Hi, I'd like us to build a 10-inch quadcopter with a daylight camera and a thermal camera on one stabilised mount. The buyers are roof and solar inspectors, small survey firms and volunteer search teams who order from our dealers' catalogue. Today they fly a site twice, once with each camera. I expect 1,500 a year, sold without battery. Works cost should land near €900.

They already own our six-cell pack: 8 Ah, 22.8 V nominal, 26.4 V full, 132 x 67 x 41 mm, 815 g with its QS8 plug. On that pack I want half an hour of hover, and 1,765 g ready to fly. It must also lift 3 kg for short hops, from four M3 points on a 50 x 40 mm pattern under the belly, because that's how our payload plates are drilled. With propellers and antennas off and the pack fitted, it has to drop into the bay in our field case, which is 420 x 360 mm and 115 mm deep. The cameras must look straight down and at least 25 degrees above level, and keep the horizon level while the aircraft banks 40 degrees. It lives outdoors, so expect dust and the odd shower. People will repair it themselves with hand tools and a soldering iron.

You know what we are: a small sheet-metal and plastics shop. We can't work carbon fibre here, and there is no money for press tools or casting dies at this volume. Assembly is two people at a bench, so nothing that needs a jig for every joint. Buy in whatever others make better than we do.

# The design

**What the aircraft has to lift**

The target is 1,765 g ready to fly. Adding up metal frame, motors and boards gives me about 2.0 kg, so I size everything for 2.0 kg empty and 5.0 kg with the payload. Hover at 5.0 kg needs 49 N, or 12.3 N a rotor. For gusts and climbing I want about three times that, so each arm is designed for 40 N at its motor. A 3 g landing at 5.0 kg on one foot gives about 150 N. Pushing in the battery plug takes 50 N. The plates have yet to be worked out for these two loads.

Four 254 mm discs at 2.0 kg need 123 W of ideal power. At 44% overall, plus 10 W for the boards, that is about 290 W. The pack holds 8 Ah x 22.8 V = 182 Wh. Using 80% of it gives 0.50 h, with nothing to spare.

**Rotor spacing between the pack and the case**

The pack lies at the height of the blades, so the discs must pass its corners. A square layout of 278 mm leaves 24 mm between blade tips, but with the pack set 9.5 mm back to balance the nose, its rear corners lie 123 mm from the motor axes. The 127 mm blades would hit them. A 328 mm square clears the pack, but is 365 mm long over the motors, and the case has 360 mm. I take 328 mm across and 278 mm fore and aft. The pack corners are then 18 mm clear of the discs.

This also opens a gap at the nose. The discs end 37 mm from the centre line, and the camera yoke reaches at most 34 mm at any roll angle.

**Pack on top, cameras at the nose**

A pack under the belly would cover the payload points and need legs over 41 mm long. On top, it lets the aircraft stand on 12 mm feet, with the strap buckle at 100 mm. The pitch axis is 36 mm above the ground and the head's farthest corner is under 28 mm from it. With the roll level, the head therefore clears the ground by about 8 mm at every tilt.

**Arms that are stiff without carbon**

Moulded nylon arms of the same section would have about a tenth of the stiffness and lift some 30 mm at full thrust. I use aluminium 7075-T6, 14 x 7.5 mm, laser-cut and then pocketed from below. The pocket leaves a 1.2 mm skin and walls that grow from 1.4 to 2.8 mm toward the root. It saves about 25 g an arm.

At the pocket's inner end, 6.3 N·m over a 63 mm³ section modulus gives 100 MPa. I allow 120 MPa for the pocket's corners, against a yield near 500 MPa and a fatigue strength near 160 MPa. The motor lifts about 3 mm. I estimate that the arm rings at 45 Hz, below the roughly 100 Hz at which the rotors turn in hover.

Each root is clamped between two 2 mm plates of 6061-T6 by two M3 screws 19 mm apart. Full thrust loads the outer one with 40 x 186 / 19 = 390 N, where an M3 holds over 2 kN. A routed key of phenolic laminate fills the middle and seats the arms' points, so the bench needs no jig. Laser-cut plates need no tool.

**Rotors**

I buy 3115 outrunners, 900 rpm/V. At 62 A they give about 0.62 N·m, which I expect to make 40 N with a three-blade 10 x 4.5 inch propeller. Hover with payload needs 0.62 x 12.3 / 40 = 0.19 N·m, against 0.35 N·m lasting. The thrust rests on 5 x 11 x 5 bearings with a static rating of about 280 N. The propellers are moulded in PA6-GF30, one mould for each hand. Blade stress and fatigue at 17,000 rpm must be worked out before release.

**A two-axis head on soft mounts**

The aircraft can turn to aim, so the cameras need only roll and pitch. Geared servos would bring backlash into the picture, so both axes have direct-drive 1806 motors of 0.02 N·m lasting and 0.04 N·m peak. Yoke and head weigh about 105 g. If they balance within 2 mm, roll needs 2 mN·m to hold and about 2 mN·m more to reach 100°/s in 0.05 s. Pitch needs less. Taken at the pitch axis, their weight puts 38 N·mm on the roll motor's front bearing. The rear one is 7.2 mm behind it, so the two carry about 6 N and 5 N.

A one-sided yoke is simpler, but the motor shaft is solid and the camera leads would have to hang outside. I hold the head on both sides. Opposite the motor, an 8 x 12 x 3.5 bearing runs on a stainless pivot with a 6.2 mm bore for the leads. The bearing floats 0.5 mm each way, so moulding tolerance cannot squeeze the head. The cameras bolt to a milled aluminium carrier that spreads their heat.

The head hangs 48 mm ahead of the front dampers, which lifts the rear pair by 1 to 1.5 N. The silicone dampers are therefore held on headed posts that work in both directions.

**Skins, air and rain**

Printed shells need no tool, but 1,500 sets a year would tie up machines and hands. The shells and hood are moulded in PC-ABS with 1.3 mm walls. The shells meet in a lap. The holes in the top for the power plug and antennas get a foam gasket and rubber grommets. A 25 mm fan pulls air in through the belly, past the speed controller, and out behind a baffle.

The cost aim decides the small mouldings. One yoke arm and one side cap each serve both sides, and one port cover fits both ports. The motor wire covers are sawn from PC profile.

**Boards and wiring**

Speed controller, video transmitter, image board, receiver and satellite module are bought. The flight, gimbal, encoder and head sensor boards are ours. Four motors can draw 248 A; the QS8 plug takes 250 A for 10 s and 110 A lasting, so the flight controller must limit any draw above 110 A to 10 s. Hover with payload draws about 50 A. Pack leads are 8 AWG and motor leads 16 AWG. The plug's socket is screwed to two standoffs, which take the 50 N.

**Building and repairing it**

Frame, motors and speed controller go together first, and all power leads are soldered in the open. The root blocks and wire covers are then set over them. The gimbal comes as a finished unit on four screws. The lower shell goes on from below with the feet's screws, the upper shell from above with four. A loop in the satellite lead lets the upper shell lift 100 mm before it is unplugged. To change a motor, both shells come off, the wire cover peels away, and one screw frees the root block. For a front motor the flight controller lifts off too, since it covers the solder pads.

**Check against the brief**

- Payload of 3 kg on 50 x 40 mm: the pattern is met. The lift is to be tested; I calculate 160 N of thrust for 49 N of weight. Hover then lasts about 8 minutes.
- Half an hour of hover: to be tested; calculated at 0.50 h on an assumed 44%. If it falls short, weight must come off.
- 1,765 g ready to fly: missed, at about 2.0 kg. Aluminium and wiring for full current cost the difference. A question for the buyer: will 2.0 kg do, or shall I work out lighter motors and leads, which would leave less than three times the hover thrust with payload? The model still has the heavier motors and leads.
- Case bay: met, 370 x 315 x 100 mm in 420 x 360 x 115 mm.
- Camera angles: met, 90° down, 30° up for 25° and 45° of roll each way for 40°. The leads' drag on the roll motor is still to be measured.
- Dust and showers: to be tested. The rotor motors are open, and the fan draws dust past our own boards, which need a coating that isn't in the model yet.
- Repair with hand tools and a soldering iron: met for screwed and soldered parts. The M3 screws take hex keys, most M2 screws a cross-head driver. Pivot and clinch nuts need a press, so spare carriers and plates must come with them fitted.
- Two people at a bench: the frame needs no jig; the assembly time is to be tested.
- €900: not costed; the parts list must be priced before release. Laser-cut plates, shared mouldings and bought modules serve it.
- 1,500 a year without press tools, casting dies or carbon: met as to tools and material. Machine time for 6,000 milled arms a year is not worked out.

Weak spots still open: the payload posts end 10.5 mm above the ground, so a thicker load hangs on a line or brings its own stand. Does that suit the buyer's loads, or shall I lengthen the feet? The arms' 45 Hz and the gimbal mount's estimated 35 Hz need flight tuning. The pack has no main fuse beyond its own protection. If that protection fails, a short could start a fire. A fuse that blew in flight would drop the aircraft, so I ask the buyer what short-circuit current the protection is proven to break. Without that proof, the pack lead must get a main fuse.

design.py (build123d, millimetres) builds the pieces and their assembly, and ends with product, the parts list, where each made piece names the folder of its shop programs. Its other words: bodies: what moves as one, the first standing still; joins: how the copies of a body hold; joints: a tree, each at 0 in the pose drawn; cables: drawn only; order: each copy with the way it comes from, and how far; show: about six seconds of the product at work; carries: the load of its use; yearly: how many are made in a year; spec: the ratings, loads, sizes and flows of such a product; drives: what moves each axis; tools: tool points with their payload; balances: it walks, flies, swims or balances; tolerances: datums, sizes and fits that matter, by piece. Part 1 of 3:

FILE: design.py
"""10-inch camera quadcopter with a two-lens nose gimbal. The nose points to -y."""
import functools
import math

from build123d import *


UP = (Align.CENTER, Align.CENTER, Align.MIN)
DOWN = (Align.CENTER, Align.CENTER, Align.MAX)
SIDES = (-1, 1)
DRAFT = 1
LEAN = math.tan(math.radians(DRAFT))
WALL, LEAD_IN = 1.3, 0.3
M2_CLEAR, M3_CLEAR = 2.4, 3.4
PRESS_NUT_HOLE, PRESS_NUT_H = 4.2, 1.5
M2_INSERT, M3_INSERT = (3, 3), (4, 4)  # diameter, length
INSERT_HEAD_D, INSERT_HEAD_T = 5.5, 0.6

# Frame
MOTOR_X, MOTOR_Y = 164, 139
ARM_ANGLE = 36
ARM_W, ARM_T = 14, 7.5
PAD_R, TIP_R, TIP_OUT = 15, 5.5, 19
ARM_LENGTH, ARM_POINT = 197, 5  # motor axis to the root's point
ARM_SCREWS = (167, 186)  # from the motor axis
ARM_SKIN, ARM_RIM, ARM_ROOT_RIM, PAD_FLOOR = 1.2, 1.4, 2.8, 3.2  # walls round the pockets in an arm's underside
CHANNEL_FROM, CHANNEL_TO, ROOT_POCKET, POCKET_R = 15, 161, 10.5, 3.2
MOTOR_PCD, MOTOR_RELIEF = 19, 8  # foot of a 3115 motor: four M3 on a 19 mm circle
BOTTOM_Z, BOTTOM_T, MIDDLE_T, TOP_T = 16.5, 2, 2, 1.5
ARM_Z = BOTTOM_Z + BOTTOM_T
MIDDLE_Z = ARM_Z + ARM_T
FLOOR_Z = MIDDLE_Z + MIDDLE_T
STANDOFF_D, STANDOFF_L = 6, 22
TOP_Z = FLOOR_Z + STANDOFF_L
DECK_Z = TOP_Z + TOP_T
BOTTOM_EAR, MIDDLE_EAR = (149.5, ARM_W), (162.5, 12)  # from the motor axis, width
CUTTER_R = 1.6  # inside corners of the routed key
KEY_W, KEY_L, KEY_PLAY = 37, 58, 0.15
STACK = 30.5  # board stack: M3 on a 30.5 mm square


def pair(x, y):
    return [(-x, y), (x, y)]


STACK_AT = pair(STACK / 2, -STACK / 2) + pair(STACK / 2, STACK / 2)
STANDOFF_AT = pair(28, -18) + pair(27, 61)
PAYLOAD_AT, POST_L, POST_STUD, POST_THREAD, POST_CLEAR = pair(25, -20) + pair(25, 20), 6, 6, 4.5, 7  # four M3 posts through the belly
FRONT_DAMPER, REAR_DAMPER = (19.5, -73), (6, -40)  # far apart, since the gimbal overhangs them
DAMPER_AT = pair(*FRONT_DAMPER) + pair(*REAR_DAMPER)
DAMPER_D, DAMPER_HOLE, DAMPER_POST_D, DAMPER_POST_L, DAMPER_SQUEEZE = 8, 5, 3, 8, 0.4
FOOT_AT, FOOT_D, FOOT_SEAT = pair(22, -60) + pair(20, 54), 15, 3.5  # all four are screwed to the bottom plate
# Front right, front left, rear left, rear right: x and y side, the hand (1 is anticlockwise from above), one blade's angle
ROTORS = {"front right": (-1, -1, 1, 87), "front left": (1, -1, -1, 93), "rear left": (1, 1, 1, 147), "rear right": (-1, 1, -1, 33)}

# Root blocks and wire covers, measured along the arm from the motor axis
BLOCK_FROM, BLOCK_STEP, BLOCK_TO = 148.5, 165, 172
BLOCK_HALF = {"front": 7.7, "rear": 8.5}
BLOCK_TOP = {"front": 35.5, "rear": 34.5}
BLOCK_EDGE = {"front": 2, "rear": 0.8}
SKIRT_Z = ARM_Z - 3
WIRE_ARCH_W, WIRE_ARCH_H = 8.8, 6.2
COVER_FROM, COVER_TO, COVER_W, COVER_H, COVER_WALL = 77, 141, 9.8, 3.7, 1
WIRE_D, LEAD_D = 2.5, 6.5  # 16 AWG to the motors, 8 AWG from the pack

# Rotor motor, size 3115, and propeller
BELL_D, BELL_Z, SHOULDER_Z, SEAT_Z, SEAT_D = 37.2, 6.8, 26.3, 30, 20
STATOR_D, STATOR_Z, STATOR_H, SLOTS, POLES = 31, 8.3, 15, 12, 14
TUBE_D, SHAFT_D = 13.5, 5  # propeller seat: 5 mm shaft, M5 x 0.8
BEARING_D, BEARING_W, BEARING_RING = 11, 5, 6.9  # size 685
MOTOR_BEARINGS_Z = (3.5, 18.5)
HUB_D, HUB_H, BLADES, BLADE_Z, PROP_PITCH, ROOT_SLOPE = 20.5, 10.6, 3, 4.6, 114, 0.44
# radius, leading edge, trailing edge, thickness
BLADE = [(6, 7.6, -6.4, 7.4), (12, 8.2, -6.1, 4.8), (20, 10.2, -6.9, 3.5), (34, 11.9, -8.6, 2.6), (48, 13.7, -9.6, 2.2), (62, 15.1, -9.5, 1.9),
         (76, 15.8, -8.4, 1.7), (90, 15.5, -6.6, 1.5), (102, 14.4, -4.3, 1.35), (112, 12.5, -2.2, 1.2), (119, 9.7, -0.9, 1.1), (124, 5.9, -0.4, 1),
         (127, 1.6, -0.4, 0.9)]
BLADE_LAND, CAMBER = 0.6, 0.025
PROP_BORE, HUB_RIM, HUB_WEB = SHAFT_D + 0.02, 2.9, 4.5
NUT_H = 7.4

# Body
BELLY_Z, SEAM_Z, SEAM_GAP = 12, 39, 0.3
LAP_H, LAP_PLAY = 1.5, 0.1  # the upper shell's rim laps over a lip of the lower one
BODY_HALF, NOSE_Y, NOSE_HALF, CHEEK_Y = 35, -81.5, 19.5, -70
HIP_Y, TAIL_Y, TAIL_HALF = 98, 116, 23
BODY_R, BELLY_R = 5, 3
BROW_Z, BROW_Y = 70, -57.3
HUMP_Y, TROUGH_DEPTH = 76, 1.8
NOSE_HOLE, GATE_PLAY, GATE_LEAN, DECK_R = 36, 0.2, 2.2, 1.6
VENT_Y, VENTS, VENT_PITCH, VENT_W, VENT_L = (0, 46, 82, 102), 7, 4, 2.2, 16  # air comes in ahead of the fan and leaves behind it
LOUVRE_Z, LOUVRE_L = (29.5, 32.5, 35.5), 32
PORT_W, PORT_H, PORT_R, PORT_PEG, PEG_D = 16, 7.5, 1.2, (-16, -2.65), 2  # windows for USB-C and microSD, and their covers' pegs
PORT_LEAN = 3
CANOPY_SCREWS = pair(27, -45) + pair(27, 52)
LIP_Y, LIP_HALF, LIP_Z, CREASE_Z, HOOD_Z, CROWN_Y = -84.7, 28.5, 76, 83.5, 93.3, -58.8
HOOD_HALF, HOOD_R = 34.6, 2
HOOD_RIBS, HOOD_RIB_PITCH, HOOD_RIB_L = 12, 3, 11.2
HOOD_SCREWS = pair(22, -65)
LEDGE_Z, FACET_LOW, FACET_HIGH = 81, 32.6, 31.4
SATELLITE_AT, SATELLITE_LEAD = (0, -69), (15, -69)

# Battery and tail
BATTERY_W, BATTERY_L, BATTERY_R, BATTERY_Y = 67, 132, 3, 9.5
BATTERY_H, PAD_T = 41, 2
GUARD_W, GUARD_L, GUARD_T, GUARD_CORNER = 62, 116, 0.5, 3
BATTERY_Z = DECK_Z + PAD_T + GUARD_T
PAD_W, PAD_L, PAD_Y, PAD_RIM, PAD_CORNER, PAD_WINDOW_R = 46, 116, 8, 5.5, 4, 3
STRAP_Y, STRAP_W, STRAP_T, STRAP_X = 24.5, 20, 1.2, 26
BUCKLE_X, BUCKLE_BARS, BAR_D = -1, 9, 2
ANTENNA_X, ANTENNA_Y, ANTENNA_LEAN, ANTENNA_L = 21, 85.5, 8.5, 134
SMA_D, SMA_HOLE, SMA_L = 6.35, 6.5, 10  # SMA bulkhead, 1/4-36
SHEET_T, SHEET_R = 2, 2
WING_X, WING_END, WING_W, WING_RELIEF, ANTENNA_HOLE = 13, 13.5, 11, 1.5, 12
SOCKET_Y, SOCKET_W, SOCKET_D, SOCKET_R, SOCKET_TOP, SOCKET_FLANGE = 104, 26, 13, 1.5, 10, 3  # QS8 panel plug
TAIL_AT, CONTACTS = pair(19, SOCKET_Y), 13  # the plug's screws go into two standoffs, which take the force of plugging
GASKET_T, GASKET_RIM, GASKET_SQUEEZE = 3, 3, 0.9
TAIL_Z = TOP_Z + SHEET_T
HUMP_Z = TAIL_Z + SOCKET_FLANGE + GASKET_T - GASKET_SQUEEZE + WALL

# Boards and modules
GROMMET_FLANGE, BOARD_T, GROMMET_HOLE, NYLON_NUT_H = 2.5, 1.6, 4, 2.4
GROMMET_H = 2 * GROMMET_FLANGE + BOARD_T
ESC_HALF = 24
ESC_Z = FLOOR_Z + PRESS_NUT_H + GROMMET_FLANGE
FLIGHT_Z = ESC_Z + GROMMET_H
FLIGHT_HALF, FLIGHT_FRONT, FLIGHT_REAR = 23, -40, 21
FLIGHT_PLUGS = {"speed controller": (FLIGHT_HALF, 0), "USB": (-FLIGHT_HALF, 0), "video": (-5, FLIGHT_REAR), "receiver": (5.5, FLIGHT_REAR),
                "satellite": (12, FLIGHT_FRONT), "gimbal": (-1, FLIGHT_FRONT), "buzzer": (-12, FLIGHT_FRONT)}
SH_PITCH, SH_WIRE_D = 1, 0.8  # JST SH plugs: 28 AWG wire, 1 A a contact
USB_Z, CARD_Z = FLIGHT_Z + BOARD_T + 1.6, MIDDLE_Z - 7
DRIVER_W, DRIVER_L, DRIVER_T, DRIVER_Y, DRIVER_SPACER, DRIVER_CORNER = 56, 25, 1.2, -54, 6, (13, 9.7)
DRIVER_HOLES = [*pair(15, -8), (0, 9)]
DRIVER_AT = [(x, DRIVER_Y + y) for x, y in DRIVER_HOLES]
DRIVER_PLUGS = {"roll motor": (-24.4, -6), "pitch motor": (24.4, -6), "head": (-7.9, -9.3), "roll encoder": (0, -9.3), "pitch encoder": (7.9, -9.3),
                "supply": (9, 9)}
THIN_BOARD_T, SENSOR_W, SENSOR_H = 0.8, 16, 13
HALL_R, HALL_ANGLES, ENCODER_PADS = 3.2, (112.5, 247.5), (2.6, 0)  # a quarter period apart under a ring of twelve poles
VIDEO_Y, VIDEO_SIDE, VIDEO_HOLES = 84.5, 31, 25.5  # video transmitter: M2 on a 25.5 mm square
VIDEO_AT = pair(VIDEO_HOLES / 2, VIDEO_Y - VIDEO_HOLES / 2) + pair(VIDEO_HOLES / 2, VIDEO_Y + VIDEO_HOLES / 2)
IMAGE_Y, IMAGE_W, IMAGE_L = 95, 44, 36
IMAGE_AT = pair(19, IMAGE_Y - 15) + pair(19, IMAGE_Y + 15)
FAN_Y, FAN_SIDE, FAN_T, FAN_PLAY, BAFFLE_Y = 62, 25, 10, 0.1, 66
FAN_Z = MIDDLE_Z + MIDDLE_T / 2
LOOM_Z = FAN_Z + FAN_SIDE / 2 + LEAD_D / 2 + 0.5  # leads to the tail run over the fan at this height
RECEIVER_AT, BUZZER_AT, CAPACITOR_Y, CAPACITOR_D = (0, 106), (3, -29.5), 29, 12.5

# Gimbal, measured from where its two axes cross
GIMBAL_Y, GIMBAL_Z = -121, 36
PITCH_RANGE, ROLL_RANGE = (-90, 30), (-45, 45)
SERVO_D, SERVO_BELL, SERVO_L, SERVO_BASE, SERVO_PCD, SERVO_PILOT = 19.5, 21.5, 14, 3, 15, 5  # gimbal motor, size 1806
BASE_SCREWS, ROTOR_SCREWS = (60, 180, 300), (90, 210, 330)
PLUG_HOLE, LEAD_SLOT = 10, 3  # keyhole behind each motor: its plug passes the hole and its lead lies in the slot
BARREL_D, RING_X, BARREL_X, CAP_X = 24, 23, 23.6, 30.5
SERVO_X, BARREL_FLOOR, ROLL_FLOOR, RING_BORE = 26.4, 1.4, 1, 22
SEAT_X = SERVO_X + THIN_BOARD_T
YOKE_H, YOKE_KNEE, YOKE_HEEL = 17, 18, 19.5
HUB_FRONT, HUB_T, HUB_FLAT, ROLL_D = 28.9, 5, 14, 33
HUB_BACK, HUB_MID = HUB_FRONT + HUB_T, HUB_FRONT + HUB_T / 2
ROOT_T, ROOT_SCREW = 2.5, 4.8
WAY_R, WAY_W, WAY_SWING = 13, 3.8, 20  # the leads pass round the roll motor and leave by two arc windows
NOTCH_W, NOTCH_DEPTH = 5, 4  # open notches in hub and arms, in which the leads are laid
CAP_SCREW, CAP_SEAT = (14, 3), 30
ROLL_BASE = HUB_BACK + SERVO_L
BRACKET_Y = ROLL_BASE + THIN_BOARD_T + ROLL_FLOOR
BRACKET_W, BRACKET_Z = 21, 22
PIN_D, PIN_L, ROLL_PIN_R, ROLL_PINS, PITCH_PIN_R = 2, 8, 13.5, (-35, -145), 8
# place along y, width, height, corner radius
HEAD_FRONT = [(0, 40.6, 44, 13), (-6, 39.4, 42.6, 12.4), (-12, 36.8, 40.7, 11.4), (-17.4, 33, 39.2, 10)]
HEAD_REAR = [(0, 40.6, 44, 13), (7, 40.1, 43.7, 12.9), (14, 38.4, 42.8, 12.4), (19.5, 34.6, 40.4, 11)]
FACE_Y = HEAD_FRONT[-1][0]
HEAD_SLOT_Y, HEAD_SLOT_W, HEAD_SLOT_DEPTH = 14, 12.4, 0.5
BEZEL_W, BEZEL_H, BEZEL_R, BEZEL_RIM, BEZEL_T, BEZEL_SKIRT = 30.4, 36.8, 9, 1.9, 2.6, 1
HEAD_LIP, HEAD_LIP_LEAN = 1.7, 10  # the head's rounded lip round the bezel
DRAIN_W = 4  # a gap at the lip's foot drains it and takes the vestige of the bezel's gate
FACE_T, CRESCENT_DEPTH = 1.6, 0.6
LENS_Z, DAYLIGHT_D, THERMAL_D, CAMERA_W = 9.3, 14, 12.6, 16
CHEEK_T, BACK_Y, BACK_T, CARRIER_FRONT, CARRIER_H, CARRIER_W = 4, 10, 2, -11, 24, 27
MOTOR_CHEEK = SERVO_X - SERVO_L
IDLER_CHEEK = MOTOR_CHEEK - CARRIER_W
CAMERA_SCREWS = pair(4.5, LENS_Z) + pair(4.5, -LENS_Z)
HEAD_SCREWS = [(MOTOR_CHEEK - CHEEK_T / 2, -9.6), (IDLER_CHEEK + CHEEK_T / 2, 9.6)]
IDLER_D, IDLER_RING, PIVOT_D, IDLER_W = 12, 9.1, 8, 3.5  # idler bearing, size MR128
ACCESS_D, STOP_SLOT_W = 4.4, 4  # counterbore for M2 to DIN 974, and the pitch stop's slot
IDLER_L, IDLER_FLOAT, PIVOT_PRESS, PIVOT_BORE = 10.5, 0.5, 0.03, 6.2  # the cameras' plugs pass the pivot's bore
IDLER_FIT, JOURNAL_FIT = IDLER_D + 0.012, PIVOT_D + 0.004  # the outer ring slides in its seat and the inner ring is pressed on


def polar(radius, degrees):
    return radius * math.cos(math.radians(degrees)), radius * math.sin(math.radians(degrees))


def both_sides(half):
    """A closed outline from the corners of its +x half."""
    return half + [(-x, y) for x, y in reversed(half)]


def arm_place(sx, sy, z=0):
    """The origin on a motor's axis, with x along the arm toward the body."""
    return Location((sx * MOTOR_X, sy * MOTOR_Y, z), (0, 0, 90 + 90 * sx + sx * sy * ARM_ANGLE))


def on_arms(along):
    return [tuple((arm_place(sx, sy) * Pos(along, 0)).position)[:2] for sx, sy, *_ in ROTORS.values()]


def across(y):
    """The plane at y, with its own x and y along x and z; it faces the nose."""
    return Plane.XZ.offset(-y)


def round_corners(sketch, radius):
    """Rounds every sharp corner of a sketch's outline."""
    outline = sketch.faces()[0].outer_wire()
    sharp = []
    for corner in outline.vertices():
        a, b = [e.tangent_at(0 if (e @ 0 - Vector(corner)).length < 1e-4 else 1) for e in outline.edges() if e.distance_to(corner) < 1e-4]
        if abs(a.dot(b)) < 0.999:
            sharp.append(corner)
    fillet(sharp, radius)


def arm_root():
    return [(ARM_LENGTH - ARM_POINT, -ARM_W / 2), (ARM_LENGTH, 0), (ARM_LENGTH - ARM_POINT, ARM_W / 2)]


def motor_pad(inset=0.0):
    """The round pad with its bumper tip."""
    flank = 180 - math.degrees(math.acos((PAD_R - TIP_R) / TIP_OUT))  # where the bumper's sides touch pad and tip
    with BuildSketch() as pad:
        Circle(PAD_R - inset)
        with Locations((-TIP_OUT, 0)):
            Circle(TIP_R - inset)
        (px, py), (tx, ty) = polar(PAD_R - inset, flank), polar(TIP_R - inset, flank)
        Polygon((px, py), (tx - TIP_OUT, ty), (tx - TIP_OUT, -ty), (px, -py), align=None)
    return pad.sketch


def arm_plan():
    with BuildSketch() as plan:
        Polygon((0, -ARM_W / 2), *arm_root(), (0, ARM_W / 2), align=None)
        add(motor_pad())
        fillet(plan.vertices().filter_by_position(Axis.X, 5, PAD_R), 12)
        fillet(plan.vertices().filter_by_position(Axis.X, ARM_SCREWS[1], ARM_LENGTH + 1), 2)
        Circle(MOTOR_RELIEF / 2, mode=Mode.SUBTRACT)
    return plan.sketch


def arm_channel():
    """Its walls thicken toward the root, as the bending moment grows; the arm stays solid round its screws."""
    outer, inner = ARM_W / 2 - ARM_RIM, ARM_W / 2 - ARM_ROOT_RIM
    with BuildSketch() as channel:
        Polygon((CHANNEL_FROM, -outer), (CHANNEL_TO, -inner), (CHANNEL_TO, inner), (CHANNEL_FROM, outer), align=None)
        with Locations((sum(ARM_SCREWS) / 2, 0)):
            Rectangle(ROOT_POCKET, ROOT_POCKET)
        fillet(channel.vertices(), POCKET_R)
    return channel.sketch


MOTOR_HOLES = [polar(MOTOR_PCD / 2, 45 + 90 * k) for k in range(4)]


@functools.cache
def make_arm():
    """40 N of thrust lifts its motor 3.2 mm, at 120 MPa; with motor and propeller it rings at 45 Hz."""
    with BuildPart() as arm:
        extrude(arm_plan(), amount=ARM_T)
        extrude(arm_channel(), amount=ARM_T - ARM_SKIN, mode=Mode.SUBTRACT)
        extrude(motor_pad(ARM_RIM), amount=ARM_T - PAD_FLOOR, mode=Mode.SUBTRACT)
        with Locations(MOTOR_HOLES + [(along, 0) for along in ARM_SCREWS]):
            Cylinder(M3_CLEAR / 2, ARM_T, align=UP, mode=Mode.SUBTRACT)
    return arm.part


def ears(start, width):
    with BuildSketch() as sketch:
        with Locations([arm_place(sx, sy) * Pos(start, 0) for sx, sy, *_ in ROTORS.values()]):
            Rectangle(ARM_SCREWS[1] - start, width, align=(Align.MIN, Align.CENTER))
    return sketch.sketch


def plate(outline, thickness, holes, windows, ear=None):
    """A flat plate: the +x half of its outline, {diameter: places}, and windows as (x, y, width, length, corner radius)."""
    with BuildPart() as flat:
        with BuildSketch() as plan:
            Polygon(*both_sides(outline), align=None)
            if ear:
                add(ears(*ear))
            round_corners(plan, 1)
            for d, places in holes.items():
                with Locations(places):
                    Circle(d / 2, mode=Mode.SUBTRACT)
            for x, y, w, length, radius in windows:
                with Locations((x, y)):
                    RectangleRounded(w, length, radius, mode=Mode.SUBTRACT)
        extrude(amount=thickness)
    return flat.part


SKIRT_NOTCH = [(26.5, 45), (23.7, 48.8), (30.5, 54)]  # round the skirt of a rear root block


@functools.cache
def make_bottom_plate():
    """Its nose is broad under the front arms, which take a landing from the front feet."""
    outline = [(6, -58), (15.5, -68), (15.5, -76.5), (22.5, -76.5), (32, -62), (32, -40), (24, -33), (29.5, -24), (29.5, -16), (20, -9),
               (20, 9), (29.5, 16), (29.5, 24), (24, 33), *SKIRT_NOTCH, (30.5, 64.5), (23, 64.5), (15, 58), (9, 35)]
    holes = {M3_CLEAR: on_arms(ARM_SCREWS[0]) + on_arms(ARM_SCREWS[1]) + STACK_AT + STANDOFF_AT[2:], PRESS_NUT_HOLE: FOOT_AT + PAYLOAD_AT,
             M2_CLEAR: DAMPER_AT}
    return plate(outline, BOTTOM_T, holes, [(0, 0, 22, 42, 5)], BOTTOM_EAR)


@functools.cache
def make_middle_plate():
    outline = [(14, -35), (27, -37), (32, -22), (32, -14), (20, -7), (20, 22), (25, 36), *SKIRT_NOTCH, (30.5, 67), (22.5, 72), (22.5, 83), (18, 87), (18, 97),
               (22.5, 100), (22.5, 112.6), (14, 112.6), (11, 109)]
    holes = {M3_CLEAR: on_arms(ARM_SCREWS[0]) + STANDOFF_AT + TAIL_AT, PRESS_NUT_HOLE: on_arms(ARM_SCREWS[1]) + STACK_AT, M2_CLEAR: VIDEO_AT + IMAGE_AT}
    windows = [(0, 0, 22, 42, 5), (0, 45.5, 28, 17, 4), (0, FAN_Y, FAN_SIDE + 2 * FAN_PLAY, FAN_T + 2 * FAN_PLAY, 0.2), (0, VIDEO_Y + 1, 20, 29, 4)]
    return plate(outline, MIDDLE_T, holes, windows, MIDDLE_EAR)


def pad_windows():
    length = (PAD_L - 4 * PAD_RIM) / 3
    return [(0, k * (length + PAD_RIM), PAD_W - 2 * PAD_RIM, length, PAD_WINDOW_R) for k in (-1, 0, 1)]


@functools.cache
def make_top_plate():
    """It lies on the upper shell and is screwed straight to the standoffs; the strap passes under its waist."""
    front, rear = PAD_Y - PAD_L / 2, PAD_Y + PAD_L / 2
    outline = [(30, front), (30, -42), (STRAP_X, -38), (STRAP_X, -27), (32, -22), (32, -14), (STRAP_X, -9), (STRAP_X, 45), (31, 50), (31, rear)]
    return plate(outline, TOP_T, {M3_CLEAR: STANDOFF_AT, M2_CLEAR: CANOPY_SCREWS}, [(x, y + PAD_Y, *size) for x, y, *size in pad_windows()])


@functools.cache
def make_centre_key():
    """A spacer of laminate between the plates; its four seats take the points of the arms."""
    with BuildPart() as key:
        with BuildSketch() as plan:
            Rectangle(KEY_W, KEY_L)
            for sx, sy, *_ in ROTORS.values():
                with Locations(arm_place(sx, sy)):
                    grown = [(x + KEY_PLAY * 1.3, y * (1 + 2 * KEY_PLAY / ARM_W)) for x, y in arm_root()]
                    Polygon((0, grown[0][1]), *grown, (0, grown[2][1]), align=None, mode=Mode.SUBTRACT)
            round_corners(plan, CUTTER_R)
            with Locations(STACK_AT):
                Circle(M3_CLEAR / 2, mode=Mode.SUBTRACT)
            RectangleRounded(24, 35, 5, mode=Mode.SUBTRACT)
        extrude(amount=ARM_T)
    return key.part


def block_body(end, inset=0.0):
    """A root block's skin, or with an inset the room under it, which is open toward the body."""
    half, top = BLOCK_HALF[end] - inset, BLOCK_TOP[end] - inset
    low = SKIRT_Z if end == "rear" else MIDDLE_Z + 0.1
    with BuildPart() as body:
        with BuildSketch(Plane.XY.offset(low)) as plan:
            with Locations((BLOCK_FROM + inset, 0)):
                Rectangle(BLOCK_TO - BLOCK_FROM + 3 * inset, 2 * half, align=(Align.MIN, Align.CENTER))
        extrude(amount=top - low, taper=DRAFT / 2)
        if BLOCK_EDGE[end] > inset + 0.1:
            fillet([e for e in body.edges() if e.center().Z > low + 1 and e.center().X < BLOCK_TO - 1], BLOCK_EDGE[end] - inset)
    return body.part


def block_openings(end):
    low = SKIRT_Z - 10
    with BuildPart() as openings:
        with BuildSketch(Plane.XZ):  # over the middle plate
            Polygon((BLOCK_STEP - 1.1, low), (BLOCK_TO + 3, low), (BLOCK_TO + 3, FLOOR_Z + 0.1), (BLOCK_STEP + 0.1, FLOOR_Z + 0.1), align=None)
        extrude(amount=ARM_W, both=True)
        with BuildSketch(Plane.YZ.offset(BLOCK_FROM - 3)) as mouth:
            with Locations((0, MIDDLE_Z)):
                Trapezoid(WIRE_ARCH_W, WIRE_ARCH_H, 90 - 3, align=(Align.CENTER, Align.MIN))
            fillet(mouth.vertices().group_by(Axis.Y)[-1], 1.5)
            if end == "rear":
                with Locations((0, low)):
                    Trapezoid(2 * (BLOCK_HALF[end] - WALL + 0.3), MIDDLE_Z + 0.1 - low, 90 - DRAFT, align=(Align.CENTER, Align.MIN))
        extrude(amount=6)
    return openings.part


@functools.cache
def make_root_block(end):
    """Open below, it is set over the motor wires where they enter the body; the rear one has skirts beside the arm."""
    roof, foot = BLOCK_TOP[end] - WALL + 0.1, FLOOR_Z + INSERT_HEAD_T
    with BuildPart() as block:
        add(block_body(end))
        add(block_body(end, WALL - 0.1), mode=Mode.SUBTRACT)
        add(block_openings(end), mode=Mode.SUBTRACT)
        with Locations((ARM_SCREWS[0], 0, foot)):  # boss for the insert that takes the outer arm screw; the insert's head bears on the plate
            Cone(3.4, 3.5, roof + 0.2 - foot, align=UP)
            Cylinder(M3_INSERT[0] / 2, roof - foot, align=UP, mode=Mode.SUBTRACT)
    return block.part


def cover_section():
    inner, roof = COVER_W / 2 - COVER_WALL, COVER_H - COVER_WALL
    return both_sides([(inner, roof), (inner, 0), (COVER_W / 2, 0), (COVER_W / 2, COVER_H - 0.6), (COVER_W / 2 - 0.6, COVER_H)])


def make_wire_cover():
    with BuildPart() as cover:
        with BuildSketch(Plane.YZ):
            Polygon(*cover_section(), align=None)
        extrude(amount=COVER_TO - COVER_FROM, dir=(1, 0, 0))
    return cover.part


# ---------------------------------------------------------------- propellers
def camber_point(row, share, hand):
    """A point of a blade's mean surface: share runs from 0 at the leading edge to 1 at the trailing edge."""
    radius, lead, trail, _ = row
    slope = min(PROP_PITCH / (2 * math.pi * radius), ROOT_SLOPE)
    y = lead + (trail - lead) * share
    return Vector(radius, hand * y, BLADE_Z + slope * y + 4 * CAMBER * (lead - trail) * share * (1 - share))


def blade_section(row, hand):
    shares = (0, 0.08, 0.2, 0.35, 0.55, 0.78, 1)
    fullness = (0, 0.6, 0.92, 1, 0.85, 0.48, 0)
    rise = [Vector(0, 0, (BLADE_LAND + (row[3] - BLADE_LAND) * f) / 2) for f in fullness]
    upper, lower = ([camber_point(row, s, hand) + r * way for s, r in zip(shares, rise)] for way in (1, -1))
    with BuildLine() as outline:
        add(Edge.make_spline(upper, parameters=list(shares)))
        Line(upper[-1], lower[-1])
        add(Edge.make_spline(lower, parameters=list(shares)))
        Line(lower[0], upper[0])
    return Face(outline.wire())


@functools.cache
def make_propeller(hand):
    """10 x 4.5 inch, three blades that flare into the hub; hand 1 turns anticlockwise seen from above."""
    with BuildPart() as blade:
        loft([blade_section(row, hand) for row in BLADE])
    with BuildPart() as cores:  # the hub is cored from below, but solid behind each blade
        with BuildSketch():
            Circle(HUB_D / 2 - HUB_RIM)
            Circle(SHAFT_D / 2 + 2.2, mode=Mode.SUBTRACT)
            with PolarLocations(0, BLADES):
                Rectangle(HUB_D, HUB_WEB, align=(Align.MIN, Align.CENTER), mode=Mode.SUBTRACT)
        extrude(amount=HUB_H - 2.5, taper=DRAFT)
        fillet([e for e in cores.edges() if 1 < e.center().Z < HUB_H - 3], 0.8)
    with BuildPart() as propeller:
        Cone(HUB_D / 2, HUB_D / 2 - HUB_H * LEAN / 2, HUB_H, align=UP)
        fillet(propeller.edges().sort_by(Axis.Z)[-1], 0.6)
        with PolarLocations(0, BLADES):
            add(blade.part)
        add(cores.part, mode=Mode.SUBTRACT)
        Cylinder(PROP_BORE / 2, HUB_H, align=UP, mode=Mode.SUBTRACT)
        Cone(PROP_BORE / 2 + 0.5, PROP_BORE / 2, 0.5, align=UP, mode=Mode.SUBTRACT)
    return propeller.part


def make_propeller_cw():
    return make_propeller(-1)


def make_propeller_ccw():
    return make_propeller(1)


def make_front_root_block():
    return make_root_block("front")


def make_rear_root_block():
    return make_root_block("rear")


# ---------------------------------------------------------------- body shells
def body_plan(inset):
    with BuildSketch() as plan:
        Polygon(*both_sides([(NOSE_HALF, NOSE_Y), (BODY_HALF, CHEEK_Y), (BODY_HALF, HIP_Y), (TAIL_HALF, TAIL_Y)]), align=None)
        if inset:
            offset(amount=-inset, kind=Kind.INTERSECTION)
        fillet(plan.vertices(), BODY_R - inset)
    return plan.face()


@functools.cache
def lower_body(inset=0.0):
    with BuildPart() as body:
        extrude(Pos(0, 0, SEAM_Z) * body_plan(inset), amount=-(SEAM_Z - BELLY_Z - inset), taper=DRAFT)
        fillet(body.edges().group_by(Axis.Z)[0], BELLY_R - inset)
    return body.part


@functools.cache
def upper_body(inset=0.0):
    """High at the brow under the hood, low under the battery, with a trough for the strap and a hump behind."""
    rim, deck = SEAM_Z + SEAM_GAP, TOP_Z - inset
    brow, hump = BROW_Y - inset, HUMP_Y + inset
    with BuildPart() as body:
        extrude(Pos(0, 0, rim) * body_plan(inset), amount=BROW_Z - inset - rim, taper=DRAFT)
        with BuildSketch(Plane.YZ):
            Polygon((brow - 30 * LEAN, deck + 30), (brow, deck), (hump, deck), (hump + 0.2, HUMP_Z - inset), (TAIL_Y + 1, HUMP_Z - inset),
                    (TAIL_Y + 1, deck + 30), align=None)
        extrude(amount=BODY_HALF + 1, both=True, mode=Mode.SUBTRACT)
        hump_top = body.faces().filter_by(Plane.XY).sort_by(Axis.Y)[-1]
        fillet([e for e in hump_top.edges() if e.center().Y > hump + 1], DECK_R - inset)
        fillet([e for e in body.edges().filter_by(Axis.Y) if abs(e.center().Z - deck) < 0.01], DECK_R - inset)
        with BuildSketch(Plane.YZ):
            with Locations((STRAP_Y, deck - TROUGH_DEPTH)):
                Trapezoid(STRAP_W + 2 + 2 * inset, TROUGH_DEPTH + 1, 90 + 15, align=(Align.CENTER, Align.MIN))
        extrude(amount=BODY_HALF + 1, both=True, mode=Mode.SUBTRACT)
    return body.part


def arm_gates():
    """Where the arms and their root blocks pass the side walls: open upward."""
    with BuildPart() as gates:
        for sx, sy, *_ in ROTORS.values():
            half = BLOCK_HALF["rear" if sy > 0 else "front"] + GATE_PLAY
            with BuildSketch(Plane(arm_place(sx, sy) * Plane.YZ.offset(BLOCK_FROM).location)):
                Polygon(*both_sides([(half, SKIRT_Z - 0.3), (half + polar(30, GATE_LEAN)[1], SKIRT_Z + 30)]), align=None)
            extrude(amount=BLOCK_TO - BLOCK_FROM)
    return gates.part


def nose_gate(lower):
    """The roll housing's hole, half in each shell."""
    with BuildPart() as gate:
        with BuildSketch(across(NOSE_Y - 3)):
            with Locations((0, GIMBAL_Z)):
                Circle(NOSE_HOLE / 2)
                if lower:
                    Trapezoid(NOSE_HOLE, 10, 90 + 3, align=(Align.CENTER, Align.MIN))
        extrude(amount=-7)
    return gate.part


def vent_places():
    return [(VENT_PITCH * (k - (VENTS - 1) / 2), y) for y in VENT_Y for k in range(VENTS)]


def port_place(port):
    """On the outside of a wall, in the middle of a window, with z pointing out."""
    if port == "USB":
        return Location((-BODY_HALF + (USB_Z - SEAM_Z - SEAM_GAP) * LEAN, FLIGHT_PLUGS["USB"][1], USB_Z), (0, 0, -90)) * Rot(90 - DRAFT, 0, 0)
    return Location((0, TAIL_Y - (SEAM_Z - CARD_Z) * LEAN, CARD_Z), (0, 0, 180)) * Rot(90 + DRAFT, 0, 0)


def usb_window(lower):
    """Takes the body of a USB-C plug. It lies across the seam, as does the hole for its cover's peg."""
    with BuildPart() as window:
        with BuildSketch(Plane((-BODY_HALF - 3, FLIGHT_PLUGS["USB"][1], USB_Z), x_dir=(0, -1, 0), z_dir=(-1, 0, 0))) as outline:
            Trapezoid(PORT_W + 0.4, PORT_H, 90 + PORT_LEAN if lower else 90 - PORT_LEAN)
            fillet(outline.vertices(), PORT_R)
            with Locations(PORT_PEG):
                Circle(PEG_D / 2)
                if lower:
                    Rectangle(PEG_D, 2 * LAP_H, align=(Align.CENTER, Align.MIN))
        extrude(amount=-6)
    return window.part


def tail_openings():
    """The card's window, the hole for its cover's peg, and the louvres."""
    with BuildPart() as openings:
        with BuildSketch(Plane((0, TAIL_Y + 1, 0), x_dir=(-1, 0, 0), z_dir=(0, 1, 0))):
            with Locations((0, CARD_Z)):
                RectangleRounded(PORT_W, PORT_H, PORT_R)
                with Locations(PORT_PEG):
                    Circle(PEG_D / 2)
            with Locations([(0, z) for z in LOUVRE_Z]):
                SlotOverall(LOUVRE_L, 1.6)
        extrude(amount=-WALL - 2)
    return openings.part


def baffle(root_z, tip_z, notch):
    """A wall across a shell, which keeps the fan from drawing back its own air; notch is its opening as (x, z) corners."""
    with BuildPart() as wall:
        with BuildSketch(Plane.XY.offset(tip_z)):
            with Locations((0, BAFFLE_Y)):
                Rectangle(2 * (BODY_HALF - WALL + 0.1), 0.8)
        extrude(amount=root_z - tip_z, taper=-DRAFT / 2)
        with BuildSketch(across(BAFFLE_Y)):
            Polygon(*notch, align=None)
        extrude(amount=1, both=True, mode=Mode.SUBTRACT)
    return wall.part


@functools.cache
def make_lower_shell():
    half, sill = FAN_SIDE / 2 + 0.3, FAN_Z - FAN_SIDE / 2 - 0.3
    notch = [(half, sill), (half + 0.3, FLOOR_Z), (-half - 5.3, FLOOR_Z), (-half - 5, MIDDLE_Z - 7), (-half - 0.1, MIDDLE_Z - 7), (-half, sill)]
    with BuildPart() as shell:
        add(lower_body())
        add(lower_body(WALL), mode=Mode.SUBTRACT)
        with BuildSketch(Plane.XY.offset(SEAM_Z)):
            add(body_plan((WALL + LAP_PLAY) / 2))
            add(body_plan(WALL), mode=Mode.SUBTRACT)
        extrude(amount=SEAM_GAP + LAP_H)
        add([arm_gates(), nose_gate(True), usb_window(True), tail_openings()], mode=Mode.SUBTRACT)
        add(baffle(BELLY_Z + WALL / 2, MIDDLE_Z - 0.3, notch) & lower_body(WALL / 2))
        with BuildSketch(Plane.XY.offset(BELLY_Z + WALL)):  # rings that pass a landing from each foot to the bottom plate
            with Locations(FOOT_AT):
                Circle(5.2)
                Circle(4.2, mode=Mode.SUBTRACT)
                Circle(M3_CLEAR / 2 + 1)
        extrude(amount=BOTTOM_Z - BELLY_Z - WALL, taper=DRAFT)
        with Locations([(x, y, BELLY_Z) for x, y in FOOT_AT]):
            Cylinder(M3_CLEAR / 2, BOTTOM_Z - BELLY_Z, align=UP, mode=Mode.SUBTRACT)
        with BuildSketch(Plane.XY.offset(BELLY_Z)):  # cooling slots, which also drain the body, and the payload posts
            with Locations(vent_places()):
                SlotOverall(VENT_L, VENT_W, rotation=90)
            with Locations(PAYLOAD_AT):
                Circle(POST_CLEAR / 2)
        extrude(amount=WALL, mode=Mode.SUBTRACT)
    return shell.part


def antenna_place(side, up=0):
    """On the top of a wing of the tail bracket, with z along the antenna."""
    drop = (ANTENNA_X - WING_X) * math.tan(math.radians(ANTENNA_LEAN))
    return Location((side * ANTENNA_X, ANTENNA_Y, TAIL_Z - drop), (0, side * ANTENNA_LEAN, 0)) * Pos(0, 0, up)


ANTENNA_HOLES = pair(ANTENNA_X + (HUMP_Z - TAIL_Z + 0.5) * math.tan(math.radians(ANTENNA_LEAN)), ANTENNA_Y)


LAP_TOP = SEAM_Z + SEAM_GAP + LAP_H + 2 * LAP_PLAY


def tongues():
    """They hang from the upper shell's rim and close the lower shell's gates above the root blocks."""
    with BuildPart() as hanging:
        for sx, sy, *_ in ROTORS.values():
            end, x = "rear" if sy > 0 else "front", BODY_HALF - WALL / 2
            middle = MOTOR_Y - (MOTOR_X - x) * math.tan(math.radians(ARM_ANGLE))
            with BuildSketch(Plane.XY.offset(LAP_TOP)):
                with Locations((sx * x, sy * middle)):
                    Rectangle(WALL - 0.1, 2 * (BLOCK_HALF[end] + 0.3) / polar(1, ARM_ANGLE)[0])
            extrude(amount=BLOCK_TOP[end] + SEAM_GAP - LAP_TOP, taper=DRAFT)
    return hanging.part


def canopy_pins():
    """The blind holes of the inserts by which the upper shell hangs on the top plate."""
    with BuildPart() as pins:
        with Locations([(x, y, TOP_Z) for x, y in CANOPY_SCREWS]):
            Cylinder(M2_INSERT[0] / 2, M2_INSERT[1], align=DOWN)
            Cylinder(M2_CLEAR / 2, M2_INSERT[1] + 1.5, align=DOWN)
    return pins.part


@functools.cache
def make_upper_shell():
    half, head = FAN_SIDE / 2 + 1.3, LOOM_Z + LEAD_D / 2 + 0.3
    notch = both_sides([(BODY_HALF, MIDDLE_Z), (BODY_HALF, LAP_TOP), (BODY_HALF - WALL - 0.4, LAP_TOP), (BODY_HALF - WALL - 0.7, FLOOR_Z), (half + 0.4, FLOOR_Z),
                        (half, head), (half - LEAD_D - 0.6, head), (half - LEAD_D - 0.7, LOOM_Z)])
    with BuildPart() as shell:
        add(upper_body())
        add(upper_body(WALL), mode=Mode.SUBTRACT)
        extrude(Pos(0, 0, LAP_TOP) * body_plan((WALL - LAP_PLAY) / 2), amount=SEAM_Z - LAP_TOP, mode=Mode.SUBTRACT)
        add([tongues(), baffle(TOP_Z - WALL / 2, FLOOR_Z + 0.3, notch)])
        add([nose_gate(False), usb_window(False)], mode=Mode.SUBTRACT)
        with Locations([(x, y, TOP_Z - WALL) for x, y in CANOPY_SCREWS]):  # under the battery
            Cone(2.8, 2.9, M2_INSERT[1] + 1.3, align=DOWN)
        add(canopy_pins(), mode=Mode.SUBTRACT)
        with Locations([(x, y, TOP_Z) for x, y in STANDOFF_AT]):
            Cylinder(STANDOFF_D / 2 + 0.2, WALL, align=DOWN, mode=Mode.SUBTRACT)
        with BuildSketch(Plane.XY.offset(HUMP_Z)):  # a collar that keeps rain from the power plug's hole
            with Locations((0, SOCKET_Y)):
                RectangleRounded(SOCKET_W + 2.8, SOCKET_D + 2.8, SOCKET_R + 1.4)
        extrude(amount=1.5, taper=DRAFT)
        with BuildSketch(Plane.XY.offset(HUMP_Z - WALL)):  # antennas and power plug
            with Locations(ANTENNA_HOLES):
                Circle(ANTENNA_HOLE / 2)
            with Locations((0, SOCKET_Y)):
                RectangleRounded(SOCKET_W + 0.8, SOCKET_D + 0.8, SOCKET_R + 0.4)
        extrude(amount=WALL + 1.5, mode=Mode.SUBTRACT)
        with BuildSketch(Plane.XY.offset(BROW_Z - WALL - 0.5)):  # under the hood
            with Locations(HOOD_SCREWS):
                Circle(M2_CLEAR / 2)
            with Locations(SATELLITE_LEAD):
                SlotOverall(10, 4.5, rotation=90)
        extrude(amount=WALL + 1, mode=Mode.SUBTRACT)
        with BuildSketch(Plane.XY.offset(BROW_Z)):  # lugs that locate the hood
            with Locations(pair(HOOD_HALF - WALL - 0.75, BROW_Y - WALL - 3.9)):
                Rectangle(1.2, 6)
        extrude(amount=1.5, taper=DRAFT)
    return shell.part


def facet_x(y, z):
    """The slanted side of the hood on which a tab lies."""
    return FACET_LOW + (FACET_HIGH - FACET_LOW) * (z - LEDGE_Z) / (HOOD_Z - LEDGE_Z) + 0.03 * (BROW_Y - y)


def ledge_z(y):
    return LEDGE_Z + 0.08 * (BROW_Y - y)


@functools.cache
def hood_body(inset=0.0):
    with BuildPart() as body:
        with BuildSketch(Plane.XY.offset(BROW_Z)):
            Polygon(*both_sides([(LIP_HALF, LIP_Y), (HOOD_HALF, CHEEK_Y), (HOOD_HALF, BROW_Y - 0.3)]), align=None)
            if inset:
                offset(amount=-inset, kind=Kind.INTERSECTION)
        extrude(amount=HOOD_Z - BROW_Z, taper=DRAFT)
        with BuildSketch(Plane.YZ):
            rise = (CREASE_Z - LIP_Z) / (CHEEK_Y - LIP_Y)
            Polygon((LIP_Y - 6, LIP_Z - 6 * rise), (LIP_Y - 6, 40), (0, 40), (0, HOOD_Z - 0.1), (CROWN_Y - 0.8, HOOD_Z - 0.1), (CHEEK_Y, CREASE_Z), align=None)
            if inset:
                offset(amount=-inset, kind=Kind.INTERSECTION)
        extrude(amount=BODY_HALF + 1, both=True, mode=Mode.INTERSECT)
        if not inset:
            fillet([e for e in body.edges() if e.center().Y < CHEEK_Y - 3 and e.center().Z > BROW_Z + 1], HOOD_R)
            fillet(body.edges().group_by(Axis.Z)[-1].sort_by(Axis.Y)[0], HOOD_R)
        for side in SIDES:
            for y in (BROW_Y + 1, CHEEK_Y - 1):
                low, high = ledge_z(y) - inset, HOOD_Z + 1
                with BuildSketch(across(y)):
                    Polygon((side * (facet_x(y, low) - inset), low), (side * 40, low), (side * 40, high), (side * (facet_x(y, high) - inset), high), align=None)
            loft(mode=Mode.SUBTRACT)
    return body.part


@functools.cache
def make_hood():
    slope = Vector(0, CROWN_Y - 0.8 - CHEEK_Y, HOOD_Z - 0.1 - CREASE_Z)
    with BuildPart() as cores:
        with Locations([(x, y, BROW_Z) for x, y in HOOD_SCREWS]):
            Cone(1.4, 1.2, HOOD_Z - BROW_Z, align=UP)
        add(hood_body(WALL), mode=Mode.INTERSECT)
    with BuildPart() as bosses:
        with Locations([(x, y, BROW_Z) for x, y in HOOD_SCREWS]):
            Cone(2.6, 2.85, HOOD_Z - BROW_Z, align=UP)
        add(hood_body(WALL / 2), mode=Mode.INTERSECT)
        with Locations([(x, y, BROW_Z) for x, y in HOOD_SCREWS]):
            Cylinder(M2_INSERT[0] / 2, M2_INSERT[1], align=UP, mode=Mode.SUBTRACT)
        add(cores.part, mode=Mode.SUBTRACT)
    with BuildPart() as hood:
        add(hood_body())
        add(hood_body(WALL), mode=Mode.SUBTRACT)
        add(bosses.part)
        with BuildSketch(Plane(Vector(0, CHEEK_Y, CREASE_Z) + slope, x_dir=(1, 0, 0), z_dir=Vector(1, 0, 0).cross(slope))) as ribs:
            with Locations((0, 0.2 - HOOD_RIB_L / 2)):
                with GridLocations(HOOD_RIB_PITCH, 0, HOOD_RIBS, 1):
                    SlotOverall(HOOD_RIB_L, 2.2, rotation=90)
        extrude(amount=0.65, taper=44)
        extrude(ribs.sketch, amount=-WALL / 2)  # their upper ends stand out of the rounded crown
    return hood.part


def tab_rear(side):
    y = BROW_Y
    return [(side * x, z) for x, z in ((facet_x(y, LEDGE_Z), LEDGE_Z), (34.6, LEDGE_Z), (36.9, 92.6), (35.9, 95.8), (facet_x(y, HOOD_Z), HOOD_Z))]


def tab_pocket(side):
    """Cores a tab from behind."""
    with BuildPart() as pocket:
        with BuildSketch(across(BROW_Y)):
            with Locations((side * 34, 89.8)):
                SlotOverall(6, 1.8, rotation=90)
        extrude(amount=2.8, taper=8)
    return pocket.part


@functools.cache
def make_side_tab(side):
    """A flared wedge beside the hood that guides the battery's front corner."""
    y = CHEEK_Y - 0.2
    low, high = ledge_z(y), CREASE_Z
    front = [(side * x, z) for x, z in ((facet_x(y, low), low), (34.2, low), (34.3, high - 0.4), (34.1, high), (facet_x(y, high), high))]
    with BuildPart() as tab:
        for place, corners in ((BROW_Y, tab_rear(side)), (y, front)):
            with BuildSketch(across(place)):
                Polygon(*corners, align=None)
        loft(ruled=True)
        add(tab_pocket(side), mode=Mode.SUBTRACT)
    return tab.part


def make_left_tab():
    return make_side_tab(1)


def make_right_tab():
    return make_side_tab(-1)


def make_battery_pad():
    with BuildPart() as pad:
        with BuildSketch():
            RectangleRounded(PAD_W, PAD_L, PAD_CORNER)
            for x, y, *size in pad_windows():
                with Locations((x, y)):
                    RectangleRounded(*size, mode=Mode.SUBTRACT)
        extrude(amount=PAD_T)
    return pad.part


def make_battery_guard():
    """Stuck under the pack, it keeps the deck screws off the cells."""
    with BuildPart() as guard:
        with BuildSketch():
            RectangleRounded(GUARD_W, GUARD_L, GUARD_CORNER)
        extrude(amount=GUARD_T)
    return guard.part


def make_socket_gasket():
    """Foam between the power plug's flange and the upper shell."""
    with BuildPart() as gasket:
        with BuildSketch():
            RectangleRounded(SOCKET_W + 2 * GASKET_RIM, SOCKET_D + 2 * GASKET_RIM, SOCKET_R + GASKET_RIM)
            RectangleRounded(SOCKET_W, SOCKET_D, SOCKET_R, mode=Mode.SUBTRACT)
        extrude(amount=GASKET_T)
    return gasket.part


PORT_FLANGE, PORT_T, PORT_BEAD = 1.5, 1.2, 0.35

@functools.cache
def make_port_cover():
    """The wall's outside lies on z = 0. A raised tab pulls it out of its window, and it then hangs by its tether."""
    with BuildPart() as cover:
        with BuildSketch() as flange:
            RectangleRounded(PORT_W + 2 * PORT_FLANGE, PORT_H + 2 * PORT_FLANGE, PORT_R + PORT_FLANGE)
            with Locations(PORT_PEG):
                Circle(PEG_D)
                Rectangle(-PORT_PEG[0], 2.5, align=(Align.MIN, Align.CENTER))
        extrude(amount=PORT_T)
        with BuildSketch(Plane.XY.offset(PORT_T)):
            with Locations((PORT_W / 2 + 2.5, 0)):
                RectangleRounded(11, PORT_H, 2.5)
        extrude(amount=1)
        with BuildSketch():
            RectangleRounded(PORT_W, PORT_H, PORT_R)
            with Locations(PORT_PEG):
                Circle(PEG_D / 2)
        extrude(amount=-WALL)
        with BuildSketch(Plane.XY.offset(-WALL)):
            RectangleRounded(PORT_W + 2 * PORT_BEAD, PORT_H + 2 * PORT_BEAD, PORT_R + PORT_BEAD)
        extrude(amount=-1, taper=30)
        with Locations((*PORT_PEG, -WALL)):
            Cone(PEG_D / 2 - 0.3, PEG_D / 2 + 0.6, 1, align=DOWN)
        with BuildSketch():
            RectangleRounded(PORT_W - 2, PORT_H - 2, 0.5)
        extrude(amount=-WALL - 1, mode=Mode.SUBTRACT)
    return cover.part


def tail_fork():
    """The flat part of the tail bracket behind its wings, which takes the power plug; y = 0 lies between the antennas."""
    (x, _), y = TAIL_AT[1], SOCKET_Y - ANTENNA_Y
    with BuildSketch() as fork:
        Polygon(*both_sides([(WING_X - 1, WING_W / 2), (WING_X - 1, WING_W / 2 + WING_RELIEF), (x - 1, WING_W / 2 + WING_RELIEF), (x + 4, y - 4), (x + 4, y + 4),
                             (SOCKET_W / 2 + 0.2, y + 4), (SOCKET_W / 2 + 0.2, y - SOCKET_D / 2 - 0.2)]), align=None)
        fillet([v for v in fork.vertices() if v.Y > WING_W / 2 + 1 and abs(v.X) > WING_X], 1.5)
        with Locations(pair(x, y)):
            Circle(M3_CLEAR / 2, mode=Mode.SUBTRACT)
    return fork.sketch


def make_antenna_bracket():
    """The tail bracket. Its top lies on z = 0; the wings are bent down to lean the antennas outward."""
    run, drop = polar(WING_END, ANTENNA_LEAN)
    with BuildPart() as bracket:
        with BuildSketch(Plane.XZ):
            with BuildLine():
                top = FilletPolyline((-WING_X - run, -drop), (-WING_X, 0), (WING_X, 0), (WING_X + run, -drop), radius=SHEET_R + SHEET_T)
                offset(top, amount=SHEET_T, side=Side.RIGHT)
            make_face()
        extrude(amount=WING_W / 2, both=True)
        extrude(tail_fork(), amount=SHEET_T, dir=(0, 0, -1))
        with Locations([Pos(0, -ANTENNA_Y, -TAIL_Z) * antenna_place(side) for side in SIDES]):
            Cylinder(SMA_HOLE / 2, 4 * SHEET_T, mode=Mode.SUBTRACT)
    return bracket.part


# ---------------------------------------------------------------- gimbal, built about the crossing of its axes
def servo_holes(angles):
    return [polar(SERVO_PCD / 2, a) for a in angles]


def keyhole():
    with BuildSketch() as hole:
        Circle(PLUG_HOLE / 2)
        SlotCenterPoint((SERVO_PCD / 4, 0), (SERVO_PCD / 2, 0), LEAD_SLOT)
    return hole.sketch


def make_gimbal_bracket():
    """Carries the roll motor, and the gimbal board behind it, on four dampers."""
    low, heel, rim = BRACKET_Z - GIMBAL_Z, BRACKET_Y + SHEET_T + SHEET_R, DAMPER_D / 2 + 0.2
    (front_x, front_y), (rear_x, rear_y) = [(x, y - GIMBAL_Y) for x, y in (FRONT_DAMPER, REAR_DAMPER)]
    with BuildPart() as bracket:
        with BuildSketch(across(BRACKET_Y)):
            Circle(BRACKET_W / 2)
            Rectangle(BRACKET_W, -low - SHEET_T - SHEET_R, align=(Align.CENTER, Align.MAX))
            add(keyhole(), mode=Mode.SUBTRACT)
            with Locations(servo_holes(BASE_SCREWS)):
                Circle(M2_CLEAR / 2, mode=Mode.SUBTRACT)
        extrude(amount=-SHEET_T)
        with BuildSketch(Plane.YZ):
            with Locations((heel, low + SHEET_T + SHEET_R)):
                Circle(SHEET_T + SHEET_R)
                Circle(SHEET_R, mode=Mode.SUBTRACT)
                Rectangle(5, 5, align=(Align.MAX, Align.MAX), mode=Mode.INTERSECT)
        extrude(amount=BRACKET_W / 2, both=True)
        with BuildSketch(Plane.XY.offset(low)) as foot:
            Polygon(*both_sides([(BRACKET_W / 2, heel), (BRACKET_W / 2, heel + 2), (front_x - rim, heel + 2), (front_x - rim, front_y - rim),
                                 (front_x + rim, front_y - rim), (front_x + rim, heel + 1), (rear_x + rim + 2, heel + 14), (rear_x + rim, rear_y + rim)]),
                    align=None)
            fillet([v for v in foot.vertices() if min(abs(v.Y - heel), abs(v.Y - heel - 2)) > 0.01], 4)
            fillet([v for v in foot.vertices() if abs(v.Y - heel - 2) < 0.01], 0.8)  # the reliefs beside the bend
            for d, places in ((DAMPER_HOLE, DAMPER_AT), (M2_CLEAR, DRIVER_AT)):
                with Locations([(x, y - GIMBAL_Y) for x, y in places]):
                    Circle(d / 2, mode=Mode.SUBTRACT)
            with Locations((0, heel + 12.5)):
                RectangleRounded(14, 13, 4, mode=Mode.SUBTRACT)
        extrude(amount=SHEET_T)
    return bracket.part


ROLL_HOUSING_L, ROLL_DRAFT = BRACKET_Y - HUB_BACK - 0.4, 0.7


@functools.cache
def make_roll_housing():
    """A cup round the roll motor, its floor on z = 0; a rib stops the yoke's two pins."""
    with BuildPart() as housing:
        with BuildSketch(Plane.XY.offset(ROLL_HOUSING_L)):
            Circle(ROLL_D / 2)
        extrude(amount=-ROLL_HOUSING_L, taper=ROLL_DRAFT)
        with BuildSketch(Plane.XY.offset(ROLL_HOUSING_L)):
            Circle(ROLL_D / 2 - WALL)
        extrude(amount=ROLL_FLOOR - ROLL_HOUSING_L, taper=ROLL_DRAFT, mode=Mode.SUBTRACT)
        fillet(housing.edges().group_by(Axis.Z)[0], 0.8)
        with BuildSketch(Plane.XY.offset(ROLL_HOUSING_L - 0.5)):
            with Locations((0, -ROLL_PIN_R)):
                Rectangle(1.2, 4)
        extrude(amount=ROLL_FLOOR - ROLL_HOUSING_L, taper=-ROLL_DRAFT)
        with Locations((0, 0, ROLL_FLOOR)):  # pilot for the encoder board and the motor
            Cylinder(WAY_R - WAY_W / 2 - 0.1, 2.6, align=UP)
            Cylinder(SERVO_D / 2 + 0.08, 2.6, align=UP, mode=Mode.SUBTRACT)
        with BuildSketch():
            add(keyhole())
            with Locations(servo_holes(BASE_SCREWS)):
                Circle(M2_CLEAR / 2)
            for middle in (0, 180):
                with BuildLine():
                    swing = CenterArc((0, 0), WAY_R, middle - WAY_SWING, 2 * WAY_SWING)
                SlotArc(swing, WAY_W)
        extrude(amount=ROLL_FLOOR, mode=Mode.SUBTRACT)
    return housing.part


HUB_TAP, HUB_THREAD, HUB_BORE, HUB_SINK = 5, 4.2, SERVO_PILOT + 0.02, 4.6


@functools.cache
def make_yoke_hub():
    """Its back, on the roll rotor, lies on z = 0. A notch in each flat lets the leads out of the roll housing into an arm."""
    with BuildPart() as hub:
        with BuildSketch():
            Circle(ROLL_D / 2)
            Rectangle(2 * HUB_FLAT, ROLL_D, mode=Mode.INTERSECT)
            Circle(HUB_BORE / 2, mode=Mode.SUBTRACT)
            with Locations([polar(ROLL_PIN_R, angle) for angle in ROLL_PINS]):
                Circle(PIN_D / 2, mode=Mode.SUBTRACT)
        extrude(amount=HUB_T)
        with Locations([(x, y, HUB_T) for x, y in servo_holes(ROTOR_SCREWS)]):
            CounterSinkHole(M2_CLEAR / 2, HUB_SINK / 2, counter_sink_angle=90)
        Cone(HUB_BORE / 2 + LEAD_IN, HUB_BORE / 2, LEAD_IN, align=UP, mode=Mode.SUBTRACT)
        with BuildSketch():
            with Locations(pair(HUB_FLAT, 0)):
                SlotCenterToCenter(2 * (HUB_FLAT - WAY_R), NOTCH_W)
        extrude(amount=NOTCH_DEPTH, mode=Mode.SUBTRACT)
        with Locations([(side * (HUB_FLAT - HUB_TAP / 2), y, HUB_T / 2) for side in SIDES for y in (-ROOT_SCREW, ROOT_SCREW)]):
            Cylinder(1, HUB_TAP, rotation=(0, 90, 0), mode=Mode.SUBTRACT)
    return hub.part


def yoke_side(x, inset=0.0):
    """The keyhole outline of an arm seen along the pitch axis, at x."""
    with BuildSketch(Plane.YZ.offset(x)) as outline:
        Circle(BARREL_D / 2 - inset)
        Rectangle(HUB_BACK + 3 * inset, YOKE_H - 2 * inset, align=(Align.MIN, Align.CENTER))
    return outline.sketch


def yoke_slab(corners):
    with BuildPart() as slab:
        with BuildSketch():
            Polygon(*corners, align=None)
        extrude(amount=BARREL_D, both=True)
    return slab.part


def yoke_rim(shift=0.0):
    """The outer line of an arm in plan, on which its cap lies."""
    slope = (CAP_X - YOKE_HEEL) / (HUB_BACK - YOKE_KNEE)
    return [(CAP_X + shift, -BARREL_D), (CAP_X + shift, YOKE_KNEE + 0.3 * shift), (YOKE_HEEL + shift * 1.2 - 6 * slope, HUB_BACK + 6)]


@functools.cache
def yoke_room(wall):
    """The pocket and cable channel of an arm, open outward."""
    seat = HUB_FLAT + ROOT_T - BARREL_FLOOR + wall
    floor = [(BARREL_X + wall, -BARREL_D), (BARREL_X + wall, YOKE_KNEE + 1 + 0.4 * wall), (seat, HUB_FRONT - 1.6 + 0.7 * wall), (seat, HUB_BACK + 6),
             (CAP_X + 2, HUB_BACK + 6), (CAP_X + 2, -BARREL_D)]
    with BuildPart() as room:
        extrude(yoke_side(CAP_X + 0.5, wall), amount=HUB_FLAT - CAP_X, taper=DRAFT / 2)
        add(yoke_slab(floor), mode=Mode.INTERSECT)
        with BuildSketch(Plane.YZ.offset(BARREL_X)):
            Circle(SERVO_D / 2 + 1.9 * wall / BARREL_FLOOR)
        extrude(amount=SEAT_X + wall - BARREL_X, mode=Mode.SUBTRACT)
    return room.part


@functools.cache
def make_yoke_arm():
    inner = [(BARREL_X, -BARREL_D), *yoke_rim(), (HUB_FLAT, HUB_BACK + 6), (HUB_FLAT, HUB_FRONT - 0.05), (HUB_FLAT - 1.5, HUB_FRONT - 0.05),
             (HUB_FLAT - 1.5, HUB_FRONT - 1.1), (HUB_FLAT + 1, HUB_FRONT - 1.6), (BARREL_X, YOKE_KNEE + 1)]
    with BuildPart() as arm:
        extrude(yoke_side(CAP_X), amount=HUB_FLAT - 2 - CAP_X, taper=DRAFT / 2)
        add(yoke_slab(inner), mode=Mode.INTERSECT)
        add(yoke_room(BARREL_FLOOR), mode=Mode.SUBTRACT)
        with Locations(Plane.YZ.offset(BARREL_X)):
            Cylinder(SERVO_D / 2 + 0.08, SEAT_X - BARREL_X, align=UP, mode=Mode.SUBTRACT)  # pilot for the motor or the idler
            Cone(SERVO_D / 2 + 0.48, SERVO_D / 2 + 0.08, 0.4, align=UP, mode=Mode.SUBTRACT)
            with Locations((*CAP_SCREW, 1)):
                Cone(2.9, 2.8, CAP_SEAT - 1.2 - BARREL_X - 1, align=UP)
                Cylinder(1.2, 5, align=UP, mode=Mode.SUBTRACT)
            with Locations((*CAP_SCREW, CAP_SEAT - 1.2 - BARREL_X)):
                Cylinder(M2_INSERT[0] / 2, M2_INSERT[1], align=DOWN, mode=Mode.SUBTRACT)
        with BuildSketch(Plane.YZ.offset(SEAT_X)):
            add(keyhole())
            with Locations(servo_holes(BASE_SCREWS)):
                Circle(M2_CLEAR / 2)
        extrude(amount=BARREL_FLOOR, mode=Mode.SUBTRACT)
        with BuildSketch(Plane.YZ.offset(HUB_FLAT)):
            with Locations((HUB_MID, -ROOT_SCREW), (HUB_MID, ROOT_SCREW)):
                Circle(1.1)
            with Locations((HUB_BACK, 0)):
                RectangleRounded(2 * NOTCH_DEPTH + 1, NOTCH_W, 1)
        extrude(amount=ROOT_T, mode=Mode.SUBTRACT)
    return arm.part


@functools.cache
def make_side_cap():
    with BuildPart() as cap:
        extrude(yoke_side(CAP_X + WALL), amount=YOKE_HEEL - 1 - CAP_X - WALL)
        add(yoke_slab(yoke_rim() + yoke_rim(WALL)[::-1]), mode=Mode.INTERSECT)
        chamfer(cap.edges().filter_by(GeomType.CIRCLE).group_by(Axis.X)[-1], 0.5)
        with BuildSketch(Plane.YZ.offset(CAP_X)):  # spigot
            Circle(BARREL_D / 2 - BARREL_FLOOR - 0.1)
            Circle(BARREL_D / 2 - BARREL_FLOOR - 1, mode=Mode.SUBTRACT)
            with Locations((7, 0)):
                Rectangle(10, BARREL_D, align=(Align.MIN, Align.CENTER), mode=Mode.SUBTRACT)
        extrude(amount=-1.2)
        with Locations(Plane.YZ.offset(CAP_SEAT)):  # screw well
            with Locations((*CAP_SCREW, -1.2)):
                Cylinder(3.3, CAP_X - CAP_SEAT + 1.2, align=UP)
                Cylinder(M2_CLEAR / 2, 5, align=UP, mode=Mode.SUBTRACT)
            with Locations(CAP_SCREW):
                Cylinder(2.25, 5, align=UP, mode=Mode.SUBTRACT)
    return cap.part


IDLER_BORE, IDLER_TAP, IDLER_THREAD, IDLER_PIN = IDLER_W + 2 * IDLER_FLOAT, 5.5, 4.5, 5  # depths
IDLER_WAY, IDLER_RIM, IDLER_STEP = 10.5, 21, 5
